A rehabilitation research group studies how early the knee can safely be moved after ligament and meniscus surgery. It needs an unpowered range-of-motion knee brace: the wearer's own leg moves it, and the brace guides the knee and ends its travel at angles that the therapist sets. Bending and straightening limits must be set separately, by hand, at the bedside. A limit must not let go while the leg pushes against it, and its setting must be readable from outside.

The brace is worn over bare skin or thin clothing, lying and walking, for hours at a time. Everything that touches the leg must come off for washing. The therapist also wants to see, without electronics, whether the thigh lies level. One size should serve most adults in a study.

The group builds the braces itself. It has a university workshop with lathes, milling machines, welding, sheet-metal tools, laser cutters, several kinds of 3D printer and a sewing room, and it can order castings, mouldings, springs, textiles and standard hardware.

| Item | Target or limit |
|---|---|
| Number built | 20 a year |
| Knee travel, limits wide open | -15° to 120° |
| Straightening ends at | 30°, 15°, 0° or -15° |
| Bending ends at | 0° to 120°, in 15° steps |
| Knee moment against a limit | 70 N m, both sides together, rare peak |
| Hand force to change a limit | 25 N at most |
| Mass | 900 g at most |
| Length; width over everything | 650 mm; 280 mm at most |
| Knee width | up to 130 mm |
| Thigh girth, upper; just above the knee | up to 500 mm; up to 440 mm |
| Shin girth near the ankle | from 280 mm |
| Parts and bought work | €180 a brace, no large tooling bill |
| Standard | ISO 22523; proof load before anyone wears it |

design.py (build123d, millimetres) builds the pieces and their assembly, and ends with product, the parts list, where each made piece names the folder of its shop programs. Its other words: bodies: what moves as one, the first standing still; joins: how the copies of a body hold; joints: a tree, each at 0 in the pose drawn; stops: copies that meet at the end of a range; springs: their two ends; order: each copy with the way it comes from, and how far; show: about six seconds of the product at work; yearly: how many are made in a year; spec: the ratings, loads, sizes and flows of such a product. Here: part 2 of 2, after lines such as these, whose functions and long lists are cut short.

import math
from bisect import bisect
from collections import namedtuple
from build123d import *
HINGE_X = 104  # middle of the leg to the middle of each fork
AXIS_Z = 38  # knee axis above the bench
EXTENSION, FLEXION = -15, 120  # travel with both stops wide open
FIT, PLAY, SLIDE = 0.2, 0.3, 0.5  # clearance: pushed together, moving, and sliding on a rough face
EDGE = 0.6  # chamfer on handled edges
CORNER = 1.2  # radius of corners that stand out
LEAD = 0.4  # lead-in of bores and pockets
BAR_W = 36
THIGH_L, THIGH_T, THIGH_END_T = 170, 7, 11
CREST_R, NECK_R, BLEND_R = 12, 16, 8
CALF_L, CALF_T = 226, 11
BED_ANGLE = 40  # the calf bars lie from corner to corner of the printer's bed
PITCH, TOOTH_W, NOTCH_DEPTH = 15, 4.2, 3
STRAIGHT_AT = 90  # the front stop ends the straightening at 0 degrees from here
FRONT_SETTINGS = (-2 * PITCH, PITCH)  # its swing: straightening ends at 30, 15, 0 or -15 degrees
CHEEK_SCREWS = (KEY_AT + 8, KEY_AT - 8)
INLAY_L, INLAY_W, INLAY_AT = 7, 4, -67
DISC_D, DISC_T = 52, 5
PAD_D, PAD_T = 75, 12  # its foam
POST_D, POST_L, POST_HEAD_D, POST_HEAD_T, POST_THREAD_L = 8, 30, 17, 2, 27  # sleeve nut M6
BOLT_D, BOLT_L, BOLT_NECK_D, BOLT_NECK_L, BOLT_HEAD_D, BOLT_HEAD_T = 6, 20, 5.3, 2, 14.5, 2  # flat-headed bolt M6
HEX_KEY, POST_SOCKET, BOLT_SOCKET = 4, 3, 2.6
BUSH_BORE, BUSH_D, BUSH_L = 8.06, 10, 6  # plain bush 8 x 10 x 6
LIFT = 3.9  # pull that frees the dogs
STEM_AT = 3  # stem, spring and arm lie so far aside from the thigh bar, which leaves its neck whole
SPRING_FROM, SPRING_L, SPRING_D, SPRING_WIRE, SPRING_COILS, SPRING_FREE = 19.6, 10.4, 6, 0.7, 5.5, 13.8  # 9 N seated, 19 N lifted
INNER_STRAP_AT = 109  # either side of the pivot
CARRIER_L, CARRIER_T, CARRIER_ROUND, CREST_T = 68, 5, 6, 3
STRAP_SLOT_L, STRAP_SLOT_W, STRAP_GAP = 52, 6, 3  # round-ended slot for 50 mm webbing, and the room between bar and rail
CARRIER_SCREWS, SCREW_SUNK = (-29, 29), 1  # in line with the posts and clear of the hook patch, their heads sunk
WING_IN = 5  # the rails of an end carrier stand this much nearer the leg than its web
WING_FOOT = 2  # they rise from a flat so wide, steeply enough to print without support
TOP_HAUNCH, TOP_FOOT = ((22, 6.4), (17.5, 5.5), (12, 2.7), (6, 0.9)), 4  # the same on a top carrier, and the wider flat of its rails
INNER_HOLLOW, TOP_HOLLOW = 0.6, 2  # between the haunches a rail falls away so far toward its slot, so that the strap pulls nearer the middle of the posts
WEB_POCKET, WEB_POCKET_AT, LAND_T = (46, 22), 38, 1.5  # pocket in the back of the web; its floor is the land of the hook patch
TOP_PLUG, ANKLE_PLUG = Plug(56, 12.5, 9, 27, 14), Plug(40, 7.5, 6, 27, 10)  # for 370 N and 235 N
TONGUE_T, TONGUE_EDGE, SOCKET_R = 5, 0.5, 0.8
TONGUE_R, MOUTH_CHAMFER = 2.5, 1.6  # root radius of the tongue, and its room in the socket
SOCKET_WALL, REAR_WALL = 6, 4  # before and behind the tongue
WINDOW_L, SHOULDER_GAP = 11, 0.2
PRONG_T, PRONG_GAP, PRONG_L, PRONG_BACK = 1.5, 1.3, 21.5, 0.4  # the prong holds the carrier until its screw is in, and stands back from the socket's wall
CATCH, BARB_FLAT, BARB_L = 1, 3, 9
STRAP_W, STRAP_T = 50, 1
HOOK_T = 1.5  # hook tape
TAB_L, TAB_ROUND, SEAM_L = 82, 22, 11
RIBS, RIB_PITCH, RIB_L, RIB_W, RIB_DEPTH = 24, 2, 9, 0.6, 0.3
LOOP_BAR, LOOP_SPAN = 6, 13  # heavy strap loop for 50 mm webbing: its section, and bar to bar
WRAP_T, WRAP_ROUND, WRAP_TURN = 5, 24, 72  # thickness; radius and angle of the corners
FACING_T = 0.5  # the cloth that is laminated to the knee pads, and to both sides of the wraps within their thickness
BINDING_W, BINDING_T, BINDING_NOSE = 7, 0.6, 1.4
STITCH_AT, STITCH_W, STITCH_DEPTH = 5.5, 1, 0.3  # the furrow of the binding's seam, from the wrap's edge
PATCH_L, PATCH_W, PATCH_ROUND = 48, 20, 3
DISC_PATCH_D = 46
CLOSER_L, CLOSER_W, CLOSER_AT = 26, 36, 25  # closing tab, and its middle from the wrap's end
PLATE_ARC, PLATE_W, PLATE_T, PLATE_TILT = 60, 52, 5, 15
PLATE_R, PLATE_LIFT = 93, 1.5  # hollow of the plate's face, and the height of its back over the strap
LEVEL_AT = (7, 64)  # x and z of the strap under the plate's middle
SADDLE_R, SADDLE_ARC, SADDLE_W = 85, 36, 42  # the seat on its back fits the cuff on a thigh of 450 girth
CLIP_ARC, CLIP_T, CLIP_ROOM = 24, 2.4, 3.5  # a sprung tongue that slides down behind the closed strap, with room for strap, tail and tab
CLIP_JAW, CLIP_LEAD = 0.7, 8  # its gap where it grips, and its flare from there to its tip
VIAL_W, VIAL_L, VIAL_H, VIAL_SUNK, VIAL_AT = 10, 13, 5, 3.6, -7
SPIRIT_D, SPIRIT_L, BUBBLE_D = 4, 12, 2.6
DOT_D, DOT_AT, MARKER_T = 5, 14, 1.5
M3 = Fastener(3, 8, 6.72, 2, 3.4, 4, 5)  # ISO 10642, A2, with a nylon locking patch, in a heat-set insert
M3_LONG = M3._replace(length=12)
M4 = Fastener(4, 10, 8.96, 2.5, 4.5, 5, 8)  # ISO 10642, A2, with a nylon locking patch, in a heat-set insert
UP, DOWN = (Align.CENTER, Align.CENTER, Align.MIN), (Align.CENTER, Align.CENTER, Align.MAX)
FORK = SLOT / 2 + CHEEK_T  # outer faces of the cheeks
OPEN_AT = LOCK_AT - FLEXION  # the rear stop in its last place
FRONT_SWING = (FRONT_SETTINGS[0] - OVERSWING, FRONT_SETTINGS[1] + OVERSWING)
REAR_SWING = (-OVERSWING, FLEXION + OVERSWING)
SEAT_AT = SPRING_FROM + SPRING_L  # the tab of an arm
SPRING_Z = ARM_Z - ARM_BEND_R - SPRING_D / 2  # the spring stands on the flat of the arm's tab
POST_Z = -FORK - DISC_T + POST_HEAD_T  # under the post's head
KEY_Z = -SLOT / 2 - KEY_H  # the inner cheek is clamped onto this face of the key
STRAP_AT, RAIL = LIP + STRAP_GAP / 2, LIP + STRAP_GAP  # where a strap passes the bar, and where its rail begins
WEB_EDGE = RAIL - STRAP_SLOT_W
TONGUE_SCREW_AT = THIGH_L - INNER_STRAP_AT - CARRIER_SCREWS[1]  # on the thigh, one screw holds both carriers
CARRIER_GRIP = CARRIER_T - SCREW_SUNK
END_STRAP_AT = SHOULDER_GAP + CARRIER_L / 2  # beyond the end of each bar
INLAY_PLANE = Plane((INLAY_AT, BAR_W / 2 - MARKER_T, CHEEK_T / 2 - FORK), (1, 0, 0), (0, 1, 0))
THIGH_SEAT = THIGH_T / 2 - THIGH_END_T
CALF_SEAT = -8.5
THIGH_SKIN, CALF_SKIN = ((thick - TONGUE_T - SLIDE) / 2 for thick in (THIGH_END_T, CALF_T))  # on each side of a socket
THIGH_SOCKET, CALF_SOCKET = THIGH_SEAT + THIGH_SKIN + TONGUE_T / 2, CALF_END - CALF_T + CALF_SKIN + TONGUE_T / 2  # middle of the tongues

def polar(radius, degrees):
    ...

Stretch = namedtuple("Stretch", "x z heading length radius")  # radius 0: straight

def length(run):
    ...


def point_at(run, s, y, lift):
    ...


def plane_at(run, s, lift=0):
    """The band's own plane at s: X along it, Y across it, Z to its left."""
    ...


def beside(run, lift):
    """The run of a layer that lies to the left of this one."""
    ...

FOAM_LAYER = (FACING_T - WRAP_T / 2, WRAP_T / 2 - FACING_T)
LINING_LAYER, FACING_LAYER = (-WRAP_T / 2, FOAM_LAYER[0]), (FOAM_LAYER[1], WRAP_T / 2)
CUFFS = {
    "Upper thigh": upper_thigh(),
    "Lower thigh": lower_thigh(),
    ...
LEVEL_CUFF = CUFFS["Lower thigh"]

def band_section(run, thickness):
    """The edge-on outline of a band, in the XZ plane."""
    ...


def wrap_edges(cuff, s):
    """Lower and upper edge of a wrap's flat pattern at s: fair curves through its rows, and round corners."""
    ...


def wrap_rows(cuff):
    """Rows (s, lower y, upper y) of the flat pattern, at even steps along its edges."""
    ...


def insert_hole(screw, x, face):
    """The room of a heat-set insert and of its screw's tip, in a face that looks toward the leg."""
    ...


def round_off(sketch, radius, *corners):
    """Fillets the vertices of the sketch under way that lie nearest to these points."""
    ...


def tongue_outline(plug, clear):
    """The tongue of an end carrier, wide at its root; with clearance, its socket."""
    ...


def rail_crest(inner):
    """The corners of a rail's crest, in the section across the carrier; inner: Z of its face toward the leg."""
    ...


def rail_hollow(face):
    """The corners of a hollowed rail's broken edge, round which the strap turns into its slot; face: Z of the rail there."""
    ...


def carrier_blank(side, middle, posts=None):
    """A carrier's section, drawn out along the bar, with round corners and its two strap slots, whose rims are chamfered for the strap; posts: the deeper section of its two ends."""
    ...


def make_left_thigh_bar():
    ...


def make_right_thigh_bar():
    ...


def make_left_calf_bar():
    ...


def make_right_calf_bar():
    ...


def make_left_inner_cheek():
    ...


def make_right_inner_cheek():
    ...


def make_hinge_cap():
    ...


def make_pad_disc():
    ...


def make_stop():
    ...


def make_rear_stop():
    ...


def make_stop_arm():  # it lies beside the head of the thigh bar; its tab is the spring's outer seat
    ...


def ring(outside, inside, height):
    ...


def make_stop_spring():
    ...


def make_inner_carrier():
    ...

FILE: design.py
def end_carrier(plug, left_hand, haunch=None):
    top, front = TONGUE_T / 2, BAR_W / 2 - SOCKET_WALL - FIT
    wing, land = -top - WING_IN, (PATCH_W / 2 + FIT, -top)
    with BuildPart() as carrier:
        with BuildSketch() as tongue:  # it carries the strap's moment; one sprung prong points back from its tip
            add(tongue_outline(plug, 0))
            with Locations((SHOULDER_GAP, -plug.swell / 2)):
                Rectangle(TONGUE_R, 2 * (front + TONGUE_R + LEAD) + plug.swell, align=(Align.MIN, Align.CENTER))
            round_off(tongue, TONGUE_R, (SHOULDER_GAP, front), (SHOULDER_GAP, -front - plug.swell))
            chamfer(tongue.vertices().group_by(Axis.X)[0], CORNER)
        extrude(amount=top, both=True)
        chamfer([edge for face in carrier.faces().filter_by(Axis.Z) for edge in face.edges() if edge.center().X < 0], TONGUE_EDGE)
        barb, root, back = -plug.window - PLAY, -plug.window - PRONG_L, front - PRONG_BACK
        under, gap = back - PRONG_T, back - PRONG_T - PRONG_GAP
        with BuildSketch() as prong:
            Polygon((barb + 1, BAR_W), (root - 2, BAR_W), (root - 2, front), (root, back), (barb, back), (barb, under + PLAY), (barb - BARB_L, under),
                    (root, under), (root, gap), (barb + 1, gap), align=None)  # the gap opens under the barb
            round_off(prong, EDGE, (root, under), (root, gap))
            round_off(prong, 2 * CORNER, (barb + 1, gap))
        extrude(amount=top, both=True, mode=Mode.SUBTRACT)
        with BuildSketch(Plane.XY.offset(top)):
            Polygon((barb, back - EDGE), (barb, front + FIT + CATCH), (barb - BARB_FLAT, front + FIT + CATCH), (barb - BARB_L, back), (barb - BARB_L, back - EDGE), align=None)
        extrude(amount=EDGE - TONGUE_T)
        # A flat web, and wings that slant in toward the leg.
        if haunch:
            rail = [(RAIL + TOP_FOOT, top), *rail_crest(wing)]
            add(carrier_blank([*rail, *rail_hollow(wing + TOP_HOLLOW), (WEB_EDGE, -top - TOP_HOLLOW), land], END_STRAP_AT, [*rail, *[(y, -top - rise) for y, rise in haunch]]))
            with BuildSketch(Plane.XY.offset(-top)):  # the hook patch's land runs on into the haunches
                with Locations((END_STRAP_AT, 0)):
                    RectangleRounded(PATCH_L + 2 * FIT, PATCH_W + 2 * FIT, PATCH_ROUND + FIT)
            extrude(amount=-WING_IN, taper=-45, mode=Mode.SUBTRACT)
        else:
            add(carrier_blank([(RAIL + WING_FOOT, top), *rail_crest(wing), (RAIL, wing), land], END_STRAP_AT))
        with BuildSketch(Plane.XY.offset(LAND_T - top)):
            with Locations((WEB_POCKET_AT, 0)):
                RectangleRounded(*WEB_POCKET, CARRIER_ROUND)
        extrude(amount=TONGUE_T, mode=Mode.SUBTRACT)
        add(insert_hole(M3, -TONGUE_SCREW_AT, -top), mode=Mode.SUBTRACT)
        if left_hand:
            mirror(about=Plane.XZ, mode=Mode.REPLACE)
    return carrier.part


def make_right_hand_carrier():  # ends the right thigh bar
    return end_carrier(TOP_PLUG, left_hand=False, haunch=TOP_HAUNCH)


def make_left_hand_carrier():  # ends the left thigh bar
    return end_carrier(TOP_PLUG, left_hand=True, haunch=TOP_HAUNCH)


def make_right_ankle_carrier():
    return end_carrier(ANKLE_PLUG, left_hand=True)


def make_left_ankle_carrier():
    return end_carrier(ANKLE_PLUG, left_hand=False)


# ================================================================ soft goods
def strap(cuff):
    with BuildPart() as band:
        extrude(band_section(cuff.strap, STRAP_T), STRAP_W / 2, both=True)
    return band.part


def hook_tab(cuff):
    with BuildPart() as tab:
        extrude(band_section(cuff.tab, HOOK_T), STRAP_W / 2, both=True)
        tip = plane_at(cuff.tab, TAB_L - TAB_ROUND / 2)
        with BuildSketch(tip):  # rounded tip
            with Locations((-TAB_ROUND / 2, 0)):
                Rectangle(2 * TAB_ROUND, 2 * STRAP_W, align=(Align.MIN, Align.CENTER))
            with Locations((TAB_ROUND / 2, 0)):
                RectangleRounded(TAB_L, STRAP_W, TAB_ROUND, align=(Align.MAX, Align.CENTER), mode=Mode.SUBTRACT)
        extrude(amount=2 * HOOK_T, both=True, mode=Mode.SUBTRACT)
        with BuildSketch(plane_at(cuff.tab, SEAM_L / 2, -HOOK_T / 2)):  # the ribs that welding presses into the seam are engraved
            with GridLocations(0, RIB_PITCH, 1, RIBS):
                Rectangle(RIB_L, RIB_W)
        extrude(amount=RIB_DEPTH, mode=Mode.SUBTRACT)
    return tab.part


def wrap_pattern(cuff):
    """The room within a wrap's outline, as it lies: four fair edges, the faces between them, and two ends."""
    rows, reach = wrap_rows(cuff), WRAP_T / 2 + BINDING_T
    corners = [[point_at(cuff.wrap, row[0], row[side], lift) for row in rows] for side, lift in ((1, -reach), (2, -reach), (2, reach), (1, reach))]
    edges = [Edge.make_spline([Vector(point) for point in points], parameters=list(range(len(rows)))) for points in corners]
    sides = [Face.make_surface_from_curves(edges[k - 1], edges[k]) for k in range(4)]
    ends = [Face(Wire.make_polygon([points[k] for points in corners])) for k in (0, -1)]
    return Solid(Shell(sides + ends))


def wrap_layer(cuff, layer):
    """The lining, the foam or the facing of a wrap."""
    inside, outside = layer
    with BuildPart() as sheet:
        extrude(band_section(beside(cuff.wrap, (inside + outside) / 2), outside - inside), 2 * STRAP_W, both=True)
        add(wrap_pattern(cuff), mode=Mode.INTERSECT)
    return sheet.part


def binding(cuff):
    """Tape folded over the wrap's edge all the way round; it starts and ends at the inner end."""
    rows = wrap_rows(cuff)
    (first, low0, high0), (last, low1, high1) = rows[0], rows[-1]
    across = lambda s, a, b, steps: [(s, a + (b - a) * k / steps) for k in range(1, steps)]
    middle = (low0 + high0) / 2
    rim = [(first, middle - FIT), *across(first, middle, low0, 5), *[(s, y) for s, y, _ in rows], *across(last, low1, high1, 10),
           *[(s, y) for s, _, y in rows[::-1]], *across(first, high0, middle, 5), (first, middle + FIT)]
    sections = []
    for k, (s, y) in enumerate(rim):
        (s0, y0), (s1, y1) = rim[max(k - 1, 0)], rim[min(k + 1, len(rim) - 1)]
        out = Vector(y1 - y0, s0 - s1).normalized()
        spot = lambda u, lift: point_at(cuff.wrap, s + u * out.X, y + u * out.Y, lift)
        inside, outside = WRAP_T / 2, WRAP_T / 2 + BINDING_T
        leaf = [(-1, outside), (STITCH_W / 2 - STITCH_AT, outside), (-STITCH_AT, outside - STITCH_DEPTH), (-STITCH_W / 2 - STITCH_AT, outside),
                (-BINDING_W, outside), (-BINDING_W, inside), (0, inside)]
        fold = [spot(u, lift) for u, lift in leaf] + [spot(u, -lift) for u, lift in leaf[::-1]]
        nose = Edge.make_bezier(fold[-1], spot(BINDING_NOSE, -outside), spot(BINDING_NOSE, -inside), spot(BINDING_NOSE, inside), spot(BINDING_NOSE, outside), fold[0])
        sections.append(Wire([*Wire.make_polygon(fold, close=False).edges(), nose]))
    with BuildPart() as tape:
        add(Solid.make_loft(sections))
    return tape.part


def make_upper_thigh_strap():
    return strap(CUFFS["Upper thigh"])


def make_lower_thigh_strap():
    return strap(CUFFS["Lower thigh"])


def make_upper_calf_strap():
    return strap(CUFFS["Upper calf"])


def make_lower_calf_strap():
    return strap(CUFFS["Lower calf"])


def make_strap_grip():
    with BuildPart() as tape:
        extrude(band_section(CUFFS["Lower calf"].grip, HOOK_T), STRAP_W / 2, both=True)
    return tape.part


def make_upper_thigh_tab():
    return hook_tab(CUFFS["Upper thigh"])


def make_lower_thigh_tab():
    return hook_tab(CUFFS["Lower thigh"])


def make_upper_calf_tab():
    return hook_tab(CUFFS["Upper calf"])


def make_lower_calf_tab():
    return hook_tab(CUFFS["Lower calf"])


def make_upper_thigh_wrap():
    return wrap_layer(CUFFS["Upper thigh"], FOAM_LAYER)


def make_lower_thigh_wrap():
    return wrap_layer(CUFFS["Lower thigh"], FOAM_LAYER)


def make_upper_calf_wrap():
    return wrap_layer(CUFFS["Upper calf"], FOAM_LAYER)


def make_lower_calf_wrap():
    return wrap_layer(CUFFS["Lower calf"], FOAM_LAYER)


def make_upper_thigh_facing():
    return wrap_layer(CUFFS["Upper thigh"], FACING_LAYER)


def make_lower_thigh_facing():
    return wrap_layer(CUFFS["Lower thigh"], FACING_LAYER)


def make_upper_calf_facing():
    return wrap_layer(CUFFS["Upper calf"], FACING_LAYER)


def make_lower_calf_facing():
    return wrap_layer(CUFFS["Lower calf"], FACING_LAYER)


def make_upper_thigh_lining():
    return wrap_layer(CUFFS["Upper thigh"], LINING_LAYER)


def make_lower_thigh_lining():
    return wrap_layer(CUFFS["Lower thigh"], LINING_LAYER)


def make_upper_calf_lining():
    return wrap_layer(CUFFS["Upper calf"], LINING_LAYER)


def make_lower_calf_lining():
    return wrap_layer(CUFFS["Lower calf"], LINING_LAYER)


def make_upper_thigh_binding():
    return binding(CUFFS["Upper thigh"])


def make_lower_thigh_binding():
    return binding(CUFFS["Lower thigh"])


def make_upper_calf_binding():
    return binding(CUFFS["Upper calf"])


def make_lower_calf_binding():
    return binding(CUFFS["Lower calf"])


def hook_tape(size, width):
    with BuildPart() as tape:
        with BuildSketch():
            RectangleRounded(size, width, PATCH_ROUND)
        extrude(amount=HOOK_T)
    return tape.part


def make_carrier_patch():
    return hook_tape(PATCH_L, PATCH_W)


def make_closing_tab():
    return hook_tape(CLOSER_L, CLOSER_W)


def make_disc_patch():  # with a hole for the key that holds the post
    return ring(DISC_PATCH_D, POST_D, HOOK_T)


def make_knee_pad():
    with BuildPart() as pad:
        Cylinder(PAD_D / 2, PAD_T, align=UP)
    return pad.part


def make_pad_facing():
    with BuildPart() as facing:
        Cylinder(PAD_D / 2, FACING_T, align=UP)
    return facing.part


# ================================================================ level, drawn about the point where it lies on its strap
PLATE_FACE = PLATE_LIFT + PLATE_T


def round_the_leg(section, arc):
    """A section in YZ, swept so far round the cuff."""
    leg, angle = Axis((0, 0, -SADDLE_R), (0, 1, 0)), math.degrees(arc / SADDLE_R)
    with BuildPart() as swept:
        revolve(section.rotate(leg, -angle / 2), leg, angle)
    return swept.part


def make_level_plate():
    radius, top = PLATE_R + PLATE_T / 2, PLATE_W / 2
    half = PLATE_ARC / 2 / radius
    run = [Stretch(-radius * math.sin(half), PLATE_FACE + PLATE_R - radius * math.cos(half), -half, PLATE_ARC, radius)]
    jaw, tip = (CLIP_LEAD - SADDLE_W / 2, -CLIP_JAW), (-SADDLE_W / 2, -CLIP_ROOM + CLIP_JAW)
    with BuildSketch(Plane.YZ) as saddle:
        Rectangle(SADDLE_W, PLATE_FACE - CORNER, align=(Align.CENTER, Align.MIN))
    with BuildSketch(Plane.YZ) as clip:  # its bridge rests on the strap's upper edge
        inside = [tip, jaw, (top, -CLIP_ROOM)]
        corner = (top + CLIP_T, -CLIP_ROOM - CLIP_T)
        Polygon(*[(y, z - CLIP_T) for y, z in inside[:2]], corner, (top + CLIP_T, PLATE_LIFT + CLIP_T), (0, PLATE_LIFT + CLIP_T), (0, 0), (top, 0), *inside[::-1], align=None)
        round_off(clip, BLEND_R, jaw)
        round_off(clip, CLIP_T, corner, (top + CLIP_T, PLATE_LIFT + CLIP_T))
        round_off(clip, EDGE, (top, 0), inside[-1], tip, (tip[0], tip[1] - CLIP_T))
    with BuildPart() as plate:
        extrude(band_section(run, PLATE_T), top, both=True)
        fillet(plate.edges().filter_by(Axis.Y), 2 * EDGE)
        chamfer([edge for face in plate.faces().filter_by(Axis.Y) for edge in face.edges()], EDGE)
        add([round_the_leg(saddle.sketch, SADDLE_ARC), round_the_leg(clip.sketch, CLIP_ARC)])
        with Locations((0, VIAL_AT, PLATE_FACE - VIAL_SUNK)):
            Box(VIAL_W + 2 * FIT, VIAL_L + 2 * FIT, PLATE_T, align=UP, mode=Mode.SUBTRACT)
        with Locations((0, DOT_AT, PLATE_FACE - MARKER_T)):
            Cylinder(DOT_D / 2 + FIT, PLATE_T, align=UP, mode=Mode.SUBTRACT)
    return plate.part


def make_level_dot():
    with BuildPart() as dot:
        Cylinder(DOT_D / 2, MARKER_T, align=UP)
    return dot.part


def make_inlay():
    with BuildPart() as inlay:
        with BuildSketch():
            RectangleRounded(INLAY_L, INLAY_W, LEAD)
        extrude(amount=MARKER_T)
    return inlay.part


# ================================================================ bought parts
def make_vial_body():
    with BuildPart() as body:
        Box(VIAL_W, VIAL_L, VIAL_H, align=UP)
        chamfer(body.edges().group_by(Axis.Z)[-1] + body.edges().filter_by(Axis.Z), EDGE)
        with Locations((0, 0, VIAL_H / 2)):
            Cylinder(SPIRIT_D / 2, VIAL_L, rotation=(90, 0, 0), mode=Mode.SUBTRACT)
    return body.part


def make_vial_tube():
    with BuildPart() as spirit:
        with Locations((0, 0, VIAL_H / 2)):
            Cylinder(SPIRIT_D / 2, SPIRIT_L, rotation=(90, 0, 0))
        with Locations((0, 0, (VIAL_H + SPIRIT_D - BUBBLE_D / 2) / 2)):
            Sphere(BUBBLE_D / 2, mode=Mode.SUBTRACT)
    return spirit.part


def make_strap_loop():
    """Drawn about its upper bar, with X toward the lower one."""
    with BuildPart() as loop:
        with BuildLine() as way:
            ends = (STRAP_SLOT_L + LOOP_BAR) / 2
            FilletPolyline((0, -ends), (LOOP_SPAN, -ends), (LOOP_SPAN, ends), (0, ends), radius=LOOP_BAR / 2 + 1, close=True)
        with BuildSketch(Plane.XZ):
            Circle(LOOP_BAR / 2)
        sweep(path=way.wire())
    return loop.part


def make_pivot_post():
    with BuildPart() as post:
        Cylinder(POST_HEAD_D / 2, POST_HEAD_T, align=UP)
        fillet(post.edges().group_by(Axis.Z)[-1], 2 * EDGE)
        Cylinder(POST_D / 2, POST_L, align=DOWN)
        chamfer(post.edges().group_by(Axis.Z)[0], 0.3)
        with Locations((0, 0, -POST_L)):
            Cylinder(BOLT_D / 2, POST_THREAD_L, align=UP, mode=Mode.SUBTRACT)
        with BuildSketch(Plane.XY.offset(POST_HEAD_T)):
            RegularPolygon(HEX_KEY / 2, 6, major_radius=False)
        extrude(amount=-POST_SOCKET, mode=Mode.SUBTRACT)
    return post.part


def make_pivot_bolt():
    with BuildPart() as bolt:
        Cylinder(BOLT_HEAD_D / 2, BOLT_HEAD_T, align=UP)
        chamfer(bolt.edges().sort_by(Axis.Z)[-1], 2 * EDGE)
        Cylinder(BOLT_NECK_D / 2, BOLT_NECK_L, align=DOWN)
        with Locations((0, 0, -BOLT_L)):
            Cylinder(BOLT_D / 2, BOLT_L - BOLT_NECK_L, align=UP)
        chamfer(bolt.edges().sort_by(Axis.Z)[0], EDGE)
        with BuildSketch(Plane.XY.offset(BOLT_HEAD_T)):
            RegularPolygon(HEX_KEY / 2, 6, major_radius=False)
        extrude(amount=-BOLT_SOCKET, mode=Mode.SUBTRACT)
    return bolt.part


def make_pivot_bush():
    return ring(BUSH_D, BUSH_BORE, BUSH_L)


def countersunk_screw(screw):
    with BuildPart() as part:
        Cone(screw.d / 2, screw.head / 2, (screw.head - screw.d) / 2, align=DOWN)
        Cylinder(screw.d / 2, screw.length, align=DOWN)
        chamfer(part.edges().group_by(Axis.Z)[0], screw.d / 10)
        with BuildSketch():
            RegularPolygon(screw.socket / 2, 6, major_radius=False)
        extrude(amount=-screw.d / 2, mode=Mode.SUBTRACT)
    return part.part


def heat_set_insert(screw):
    with BuildPart() as insert:
        Cylinder(screw.insert_d / 2, screw.insert_l, align=DOWN)
        Hole(screw.d / 2)
    return insert.part


def make_cheek_screw():
    return countersunk_screw(M4)


def make_cheek_insert():
    return heat_set_insert(M4)


def make_carrier_screw():
    return countersunk_screw(M3)


def make_tongue_screw():
    return countersunk_screw(M3_LONG)


def make_carrier_insert():
    return heat_set_insert(M3)


# ================================================================ places
LEFT, RIGHT = (Pos(side * HINGE_X, 0, AXIS_Z) * Plane.YZ.location for side in (-1, 1))
FLIP = Rot(180, 0, 0)
SIDES = (LEFT * FLIP, RIGHT)  # for pieces that both frames share; Z points away from the leg
STOP_PLACES = (Rot(0, 0, STRAIGHT_AT), Rot(0, 0, OPEN_AT) * FLIP)  # the front stop ends the straightening; the rear one ends the bending
STOPS = [side * place for place in STOP_PLACES for side in (LEFT, RIGHT)]

INNER_SEATS = [Pos(INNER_STRAP_AT, 0, THIGH_SEAT), Pos(-INNER_STRAP_AT, 0, CALF_SEAT)]
MOUTHS = [Pos(THIGH_L, 0, THIGH_SOCKET), Pos(-CALF_L, 0, CALF_SOCKET) * Rot(0, 0, 180)]
# The M3 inserts with what their screws grip: in the thigh bars, in the calf bars, in the ankle's tongues, and in the top tongues.
IN_TONGUE = Pos(-TONGUE_SCREW_AT, 0, -TONGUE_T / 2)
FIXINGS = [(side * place, grip) for place, grip in ((INNER_SEATS[0] * Pos(CARRIER_SCREWS[0], 0, 0), CARRIER_GRIP), *((INNER_SEATS[1] * Pos(x, 0, 0), CARRIER_GRIP) for x in CARRIER_SCREWS),
                                                    (MOUTHS[1] * IN_TONGUE, CALF_SKIN), (MOUTHS[0] * IN_TONGUE, THIGH_SKIN + CARRIER_GRIP)) for side in SIDES]
LEVEL = Pos(LEVEL_AT[0], LEVEL_CUFF.y, LEVEL_AT[1]) * Rot(0, PLATE_TILT, 0)


def at_cuff(name):
    return Pos(0, CUFFS[name].y, 0)


def closing_place(cuff):
    s = length(cuff.wrap) - CLOSER_AT
    return Pos(0, cuff.y + sum(wrap_edges(cuff, s)) / 2, 0) * plane_at(cuff.wrap, s, -WRAP_T / 2 - HOOK_T).location


if __name__ == "__main__":
    cap, disc, front_stop, rear_stop, arm, spring = make_hinge_cap(), make_pad_disc(), make_stop(), make_rear_stop(), make_stop_arm(), make_stop_spring()
    inner_carrier, pad, pad_facing = make_inner_carrier(), make_knee_pad(), make_pad_facing()
    patch, disc_patch, closer = make_carrier_patch(), make_disc_patch(), make_closing_tab()
    post, bolt, bush, loop = make_pivot_post(), make_pivot_bolt(), make_pivot_bush(), make_strap_loop()
    cheek_screw, cheek_insert, carrier_screw, carrier_insert = make_cheek_screw(), make_cheek_insert(), make_carrier_screw(), make_carrier_insert()
    tongue_screw = make_tongue_screw()
    assembly = Compound(children=[
        LEFT * Rot(0, 0, -BED_ANGLE) * make_left_calf_bar(),  # Left calf bar-1
        RIGHT * Rot(0, 0, -BED_ANGLE) * make_right_calf_bar(),  # Right calf bar-1
        LEFT * make_left_inner_cheek(),  # Left inner cheek-1
        RIGHT * make_right_inner_cheek(),  # Right inner cheek-1
        LEFT * make_left_thigh_bar(),  # Left thigh bar-1
        RIGHT * make_right_thigh_bar(),  # Right thigh bar-1
        *[side * Pos(0, 0, FORK) * cap for side in SIDES],  # Hinge cap
        *[side * Pos(0, 0, -FORK) * FLIP * disc for side in SIDES],  # Pad disc
        *[side * Pos(0, 0, -FORK - DISC_T) * FLIP * disc_patch for side in SIDES],  # Disc patch
        *[side * Pos(0, 0, -FORK - DISC_T - HOOK_T) * FLIP * pad_facing for side in SIDES],  # Pad facing
        *[side * Pos(0, 0, -FORK - DISC_T - HOOK_T - FACING_T) * FLIP * pad for side in SIDES],  # Knee pad
        *[side * Pos(0, 0, POST_Z) * FLIP * post for side in SIDES],  # Pivot post
        *[side * Pos(0, 0, POST_Z + POST_L) * bolt for side in SIDES],  # Pivot bolt
        *[side * Pos(0, 0, -BUSH_L / 2) * bush for side in SIDES],  # Pivot bush
        *[side * Pos(x, 0, KEY_Z) * FLIP * cheek_insert for side in SIDES for x in CHEEK_SCREWS],  # Cheek insert
        *[side * Pos(x, 0, -FORK) * FLIP * cheek_screw for side in SIDES for x in CHEEK_SCREWS],  # Cheek screw
        *[place * front_stop for place in STOPS[:2]],  # Stop
        *[place * rear_stop for place in STOPS[2:]],  # Rear stop
        *[place * arm for place in STOPS],  # Stop arm
        *[place * Pos(SPRING_FROM, STEM_AT, SPRING_Z) * Rot(0, 90, 0) * spring for place in STOPS],  # Stop spring
        *[side * seat * Pos(0, 0, -CARRIER_T) * inner_carrier for seat in INNER_SEATS for side in SIDES],  # Inner carrier
        *[place * FLIP * carrier_insert for place, _ in FIXINGS],  # Carrier insert
        *[place * Pos(0, 0, -grip) * FLIP * carrier_screw for place, grip in FIXINGS[:-2]],  # Carrier screw
        *[place * Pos(0, 0, -grip) * FLIP * tongue_screw for place, grip in FIXINGS[-2:]],  # Tongue screw
        SIDES[0] * MOUTHS[0] * make_left_hand_carrier(),  # Left hand carrier-1
        SIDES[1] * MOUTHS[0] * make_right_hand_carrier(),  # Right hand carrier-1
        SIDES[0] * MOUTHS[1] * make_left_ankle_carrier(),  # Left ankle carrier-1
        SIDES[1] * MOUTHS[1] * make_right_ankle_carrier(),  # Right ankle carrier-1
        *[side * Pos(cuff.y, 0, cuff.patch - HINGE_X) * patch for cuff in CUFFS.values() for side in SIDES],  # Carrier patch
        at_cuff("Upper thigh") * make_upper_thigh_wrap(),  # Upper thigh wrap-1
        at_cuff("Lower thigh") * make_lower_thigh_wrap(),  # Lower thigh wrap-1
        at_cuff("Upper calf") * make_upper_calf_wrap(),  # Upper calf wrap-1
        at_cuff("Lower calf") * make_lower_calf_wrap(),  # Lower calf wrap-1
        at_cuff("Upper thigh") * make_upper_thigh_facing(),  # Upper thigh facing-1
        at_cuff("Lower thigh") * make_lower_thigh_facing(),  # Lower thigh facing-1
        at_cuff("Upper calf") * make_upper_calf_facing(),  # Upper calf facing-1
        at_cuff("Lower calf") * make_lower_calf_facing(),  # Lower calf facing-1
        at_cuff("Upper thigh") * make_upper_thigh_lining(),  # Upper thigh lining-1
        at_cuff("Lower thigh") * make_lower_thigh_lining(),  # Lower thigh lining-1
        at_cuff("Upper calf") * make_upper_calf_lining(),  # Upper calf lining-1
        at_cuff("Lower calf") * make_lower_calf_lining(),  # Lower calf lining-1
        at_cuff("Upper thigh") * make_upper_thigh_binding(),  # Upper thigh binding-1
        at_cuff("Lower thigh") * make_lower_thigh_binding(),  # Lower thigh binding-1
        at_cuff("Upper calf") * make_upper_calf_binding(),  # Upper calf binding-1
        at_cuff("Lower calf") * make_lower_calf_binding(),  # Lower calf binding-1
        *[closing_place(cuff) * closer for cuff in CUFFS.values()],  # Closing tab
        at_cuff("Upper thigh") * make_upper_thigh_strap(),  # Upper thigh strap-1
        at_cuff("Lower thigh") * make_lower_thigh_strap(),  # Lower thigh strap-1
        at_cuff("Upper calf") * make_upper_calf_strap(),  # Upper calf strap-1
        at_cuff("Lower calf") * make_lower_calf_strap(),  # Lower calf strap-1
        at_cuff("Lower calf") * make_strap_grip(),  # Strap grip-1
        at_cuff("Upper thigh") * make_upper_thigh_tab(),  # Upper thigh tab-1
        at_cuff("Lower thigh") * make_lower_thigh_tab(),  # Lower thigh tab-1
        at_cuff("Upper calf") * make_upper_calf_tab(),  # Upper calf tab-1
        at_cuff("Lower calf") * make_lower_calf_tab(),  # Lower calf tab-1
        *[cuff.loop.location * loop for cuff in CUFFS.values()],  # Strap loop
        LEVEL * make_level_plate(),  # Level plate-1
        LEVEL * Pos(0, VIAL_AT, PLATE_FACE - VIAL_SUNK) * make_vial_body(),  # Vial body-1
        LEVEL * Pos(0, VIAL_AT, PLATE_FACE - VIAL_SUNK) * make_vial_tube(),  # Vial tube-1
        LEVEL * Pos(0, DOT_AT, PLATE_FACE - MARKER_T) * make_level_dot(),  # Level dot-1
        RIGHT * INLAY_PLANE.location * make_inlay(),  # Inlay-1
    ])


# ================================================================ product
def made(name, material, finish, **more):
    return {name: {"folder": name.lower().replace(" ", "_"), "material": material, "finish": finish, **more}}


def copies(name, *numbers):
    return [f"{name}-{n}" for n in numbers]


def way(side, distance=1):
    """Along the knee axis, away from the leg."""
    return [distance * (-1 if side == "Left" else 1), 0, 0]


def both(joint, value):
    return {f"left {joint}": value, f"right {joint}": value}


def radial(degrees, distance=1):
    """Away from the knee axis, so many degrees forward from the thigh bar."""
    return Vector(0, *polar(distance, degrees))


PRINTED = ["Left calf bar", "Right calf bar", "Left inner cheek", "Right inner cheek", "Left thigh bar", "Right thigh bar", "Hinge cap", "Pad disc", "Stop", "Rear stop",
           "Inner carrier", "Left hand carrier", "Right hand carrier", "Left ankle carrier", "Right ankle carrier", "Level plate"]
BLACK, PILE, WEAVE, PALE = "#2a2a2c plastic", "#151517 fabric", "#303136 fabric", "#9db4c8 plastic"
VIAL = "block spirit level vial 10 x 13 x 5, green"

pieces = {}
for name in PRINTED:
    pieces |= made(name, "PETG", BLACK)
for name in CUFFS:
    pieces |= made(f"{name} wrap", "foam", PILE) | made(f"{name} facing", "fabric", PILE) | made(f"{name} lining", "fabric", PILE)
    pieces |= made(f"{name} strap", "fabric", PILE if "thigh" in name else WEAVE) | made(f"{name} tab", "fabric", WEAVE)
    pieces[f"{name} binding"] = {"bought": "polyester edge binding tape 22 mm, cut to length", "material": "fabric", "finish": "#1c2024 fabric", "grams": 7}
for name in ("Carrier patch", "Disc patch", "Closing tab", "Strap grip", "Pad facing"):
    pieces |= made(name, "fabric", PILE)
pieces |= made("Knee pad", "foam", "#29292a fabric") | made("Level dot", "acrylic", PALE) | made("Inlay", "acrylic", PALE)
pieces |= made("Stop arm", "stainless steel 304", "stainless steel") | made("Stop spring", "stainless steel 304", "stainless steel")
pieces |= {
    "Pivot post": {"bought": "sleeve nut M6 x 30, flat head 17, hexagon socket 4, stainless", "material": "stainless steel 304", "finish": "stainless steel", "grams": 10.2,
                   "threads": [{"male": False, "d": BOLT_D, "pitch": 1, "from": [0, 0, -POST_L], "to": [0, 0, POST_THREAD_L - POST_L]}]},
    "Pivot bolt": {"bought": "connector bolt M6 x 20, flat head, 4 mm hex socket, black stainless, with nylon locking patch", "material": "stainless steel 304", "finish": "blackened steel", "grams": 5.5,
                   "threads": [{"male": True, "d": BOLT_D, "pitch": 1, "from": [0, 0, -BOLT_L], "to": [0, 0, -BOLT_NECK_L]}]},
    "Pivot bush": {"bought": "plain bush 8 x 10 x 6, plastic", "material": "acetal (POM)", "finish": "dark grey plastic", "grams": 0.3},
    "Cheek screw": {"bought": "ISO10642 M4x10", "material": "stainless steel 304", "finish": "blackened steel"},
    "Cheek insert": {"bought": "INSERT M4x8"},
    "Carrier screw": {"bought": "ISO10642 M3x8", "material": "stainless steel 304", "finish": "blackened steel"},
    "Tongue screw": {"bought": "ISO10642 M3x12", "material": "stainless steel 304", "finish": "blackened steel"},
    "Carrier insert": {"bought": "INSERT M3x5"},
    "Strap loop": {"bought": "heavy rectangular strap loop for 50 mm webbing, 6 mm bars, glass-filled nylon", "material": "PA6-GF30", "finish": "black plastic", "grams": 5.2},
    "Vial body": {"bought": VIAL, "material": "acrylic", "finish": "clear", "grams": 0.6},
    "Vial tube": {"bought": VIAL, "material": "acrylic", "finish": "#a4d629 plastic", "grams": 0.1},
}

bodies = {"calf": [], "thigh": ["Level plate-1", "Vial body-1", "Vial tube-1", "Level dot-1"]}
# The knee's range is that with both stops wide open; as drawn, the front stops end it at 0. The wearer's leg moves it
WIDE_OPEN = both("swing", FRONT_SETTINGS[1])
joints = [{"name": "knee", "type": "hinge", "on": "calf", "moves": "thigh", "at": [0, 0, AXIS_Z], "axis": [-1, 0, 0], "range": [EXTENSION, FLEXION], "after": WIDE_OPEN, "holds_by": "load", "lifted": True}]
joins, stops, springs, order = [], [], [], []

for n, side in enumerate(("Left", "Right"), 1):
    calf, cheek, thigh, low = f"{side} calf bar-1", f"{side} inner cheek-1", f"{side} thigh bar-1", side.lower()
    inner, outer, pivot = 2 * n - 1, 2 * n, Vector(way(side, HINGE_X)) + Vector(0, 0, AXIS_Z)
    top_end, low_end = f"{side} hand carrier-1", f"{side} ankle carrier-1"
    on_calf, on_low, on_top = (n + 2, n + 4), n + 6, n + 8  # copies of the carriers' screws and inserts
    bodies["thigh"] += [thigh, f"Pivot bush-{n}", f"Inner carrier-{n}", top_end, f"Carrier screw-{n}", f"Tongue screw-{n}", *copies("Carrier insert", n, on_top), *copies("Carrier patch", n, n + 2)]
    put = lambda names, toward=1, travel=45: {"put": names if isinstance(names, list) else [names], "from": way(side, toward), "travel": travel}
    head = [{"put": [thigh]}, put(f"Pivot bush-{n}"), put(f"Carrier insert-{n}", -1)]
    # A stop is set with the thigh bar clear of it; hand is -1 for the one that is turned over.
    for row, k, angle, hand, swing, limit, clear in ((low, n, STRAIGHT_AT, 1, FRONT_SWING, EXTENSION, {"knee": 3 * PITCH}),
                                                     (f"{low} rear", n + 2, OPEN_AT, -1, REAR_SWING, FLEXION, WIDE_OPEN | {"knee": EXTENSION / 2})):
        block, yoke, coil = f"{'Stop' if hand > 0 else 'Rear stop'}-{n}", f"Stop arm-{k}", f"Stop spring-{k}"
        seat = pivot + Vector(hand * SPRING_Z, 0, 0) + radial(angle + hand * 90, STEM_AT)
        bodies[f"{row} arms"], bodies[f"{row} stop"] = [yoke, coil], [block]
        joints += [{"name": f"{row} swing", "type": "hinge", "on": "calf", "moves": f"{row} arms", "at": list(pivot), "axis": [1, 0, 0], "range": list(swing),
                    "after": {f"{row} lift": LIFT} | clear, "holds_by": [block, calf], "lifted": True},
                   {"name": f"{row} lift", "type": "slide", "on": f"{row} arms", "moves": f"{row} stop", "at": list(pivot), "axis": list(radial(angle)), "range": [0, LIFT],
                    "after": {"knee": PITCH}, "lifted": True}]
        stops += [{"joint": "knee", "at": limit, "between": [thigh, block]}, *({"joint": f"{row} swing", "at": end, "between": [block, calf]} for end in swing),
                  *({"joint": f"{row} lift", "at": end, "between": [block, calf]} for end in (0, LIFT))]
        springs += [{"copy": coil, "from": [f"{row} stop", list(seat + radial(angle, SPRING_FROM))], "to": [f"{row} arms", list(seat + radial(angle, SEAT_AT))]}]
        order += [{"group": f"{row} slider", "steps": [{"put": [block]}, *({"put": [name], "from": [hand, 0, 0], "travel": 25} for name in (coil, yoke))]}]
        head += [{"put": [f"@{row} slider"], "from": list(radial(angle + hand * PITCH)), "travel": 60}]
    joins += [[f"Pivot bush-{n}", thigh, "press"], [top_end, thigh, "snap"], [low_end, calf, "snap"],
              [cheek, calf, "glue"],  # epoxy on the lap fills the key's play, so that both cheeks share the knee's moment
              [f"Disc patch-{n}", f"Pad disc-{n}", "glue"], [f"Knee pad-{n}", f"Pad facing-{n}", "glue"],
              [f"Pad facing-{n}", f"Disc patch-{n}", "sew"],  # hook and loop: the pad peels off by hand
              [f"Carrier insert-{n}", thigh, "press"],  # the knurled inserts are melted in
              *([insert, calf, "press"] for insert in copies("Carrier insert", *on_calf) + copies("Cheek insert", inner, outer)),  # melted in too
              [f"Carrier insert-{on_top}", top_end, "press"], [f"Carrier insert-{on_low}", low_end, "press"]]  # melted in too
    order += [
        {"group": f"{low} thigh", "steps": head},
        {"group": f"{low} calf", "steps": [{"put": [calf]}, put(copies("Carrier insert", *on_calf) + copies("Cheek insert", inner, outer), -1)]},
        {"group": f"{low} top end", "steps": [{"put": [top_end]}, put(f"Carrier insert-{on_top}", -1)]},
        {"group": f"{low} low end", "steps": [{"put": [low_end]}, put(f"Carrier insert-{on_low}", -1)]},
        {"group": f"{low} pad", "steps": [{"put": [f"Knee pad-{n}"]}, put(f"Pad facing-{n}")]},
        {"group": f"{low} frame", "steps": [
            {"put": [f"Pivot post-{n}"]}, *map(put, [f"Pad disc-{n}", cheek, f"@{low} thigh", f"@{low} calf", f"Hinge cap-{n}", f"Pivot bolt-{n}"]),
            put(copies("Cheek screw", inner, outer), -1), put(copies("Inner carrier", n, n + 2), -1),
            {"put": [f"@{low} top end"], "from": [0, 1, 0], "travel": 50}, {"put": [f"@{low} low end"], "from": [0, -1, 0], "travel": 50},
            put([*copies("Carrier screw", n, *on_calf, on_low), f"Tongue screw-{n}"], -1),
            put([f"Disc patch-{n}", *copies("Carrier patch", n, n + 2, n + 4, n + 6)], -1), put(f"@{low} pad", -1)]},
    ]
order += [{"put": ["@left frame"]}, {"put": ["@right frame"], "from": [1, 0, 0], "travel": 60}, {"put": ["Inlay-1"], "from": [0, 0, 1], "travel": 20}]
joins += [["Inlay-1", "Right inner cheek-1", "glue"]]

CARRIERS = (["Left hand carrier-1", "Right hand carrier-1"], copies("Inner carrier", 1, 2), copies("Inner carrier", 3, 4), ["Left ankle carrier-1", "Right ankle carrier-1"])
for n, (name, carriers) in enumerate(zip(CUFFS, CARRIERS), 1):
    foam, facing, lining, tape, band, tab = (f"{name} {what}-1" for what in ("wrap", "facing", "lining", "binding", "strap", "tab"))
    if "thigh" in name:
        bodies["thigh"] += [foam, facing, lining, tape, band, tab, f"Closing tab-{n}", f"Strap loop-{n}"]
    for hooks, carrier in zip(copies("Carrier patch", 2 * n - 1, 2 * n), carriers):
        joins += [[hooks, carrier, "glue"], [facing, hooks, "sew"]]  # hook and loop: the wrap peels off for washing
    joins += [[facing, foam, "glue"], [lining, foam, "glue"], [tape, facing, "sew"], [f"Closing tab-{n}", lining, "sew"],
              [f"Closing tab-{n}", facing, "sew"],  # hook and loop: it opens to let the leg in
              [tab, band, "sew"]]  # the seam is welded ultrasonically, and the tab's hooks close on the strap's pile
    order += [{"group": f"{name} liner", "steps": [{"put": [foam]},
                                                   *({"put": [cloth], "in_place": "wound"} for cloth in (facing, lining)),  # laminated onto the flat foam
                                                   {"put": [tape], "in_place": "wound"},  # folded over the edge and sewn on
                                                   {"put": [f"Closing tab-{n}"], "from": [0, 1, 0], "travel": 100}]},
              {"put": [f"@{name} liner"], "from": [0, 0, 1], "travel": 100},
              {"put": [f"Strap loop-{n}"], "from": [1, 0, 0], "travel": 40}, {"put": [band], "in_place": "threaded"},
              {"put": [tab], "from": [0, 1, 0], "travel": 60}]  # loop and tab are on the strap before it is threaded

joins += [["Strap grip-1", "Lower calf strap-1", "sew"]]  # hook and loop on both its faces
order += [{"put": ["Strap grip-1"], "in_place": "threaded"}]

OFF_PLATE = list(Plane(LEVEL).z_dir)
joins += [["Level plate-1", "Lower thigh strap-1", "clamp"], ["Vial body-1", "Level plate-1", "glue"], ["Level dot-1", "Level plate-1", "glue"]]
order += [{"group": "level", "steps": [{"put": ["Level plate-1"]}, {"put": ["Vial body-1", "Vial tube-1"], "from": OFF_PLATE, "travel": 20}, {"put": ["Level dot-1"], "from": OFF_PLATE, "travel": 20}]},
          {"put": ["@level"], "from": [0, 1, 0], "travel": PLATE_W}]

KNEE_MOMENT = 70  # N m on both stops together
TOP_PULL = round(1000 * KNEE_MOMENT / 2 / (THIGH_L + END_STRAP_AT - INNER_STRAP_AT))  # of the top strap on each side

product = {
    "name": "Range-of-motion knee brace",
    "yearly": 20,
    "pieces": pieces,
    "bodies": bodies,
    "joins": joins,
    "joints": joints,
    "stops": stops,
    "springs": springs,
    "order": order,
    "show": [{"move": {"knee": FLEXION}, "seconds": 1.2}, {"move": {"knee": 3 * PITCH}, "seconds": 0.9},
             {"move": both("lift", LIFT) | both("rear lift", LIFT), "seconds": 0.4},
             {"move": both("swing", FRONT_SETTINGS[0]) | both("rear swing", FLEXION / 2), "seconds": 0.9},
             {"move": both("lift", 0) | both("rear lift", 0), "seconds": 0.3},
             *[{"move": {"knee": angle}, "seconds": 0.7} for angle in (FLEXION / 2, -FRONT_SETTINGS[0], FLEXION / 2, -FRONT_SETTINGS[0])]],
    "spec": {"grams": 1100,
             # The top strap pulls forward on the front stop and back on the rear one; it acts only with the knee on its stop and the next strap pulling the other way
             "loads": [{"joint": "knee", "newton_metres": KNEE_MOMENT},
                       *({"on": "Right hand carrier-1", "newtons": TOP_PULL, "way": [0, 0, up], "at": [HINGE_X + THIGH_SOCKET, THIGH_L + END_STRAP_AT, AXIS_Z]} for up in (1, -1))]},
}
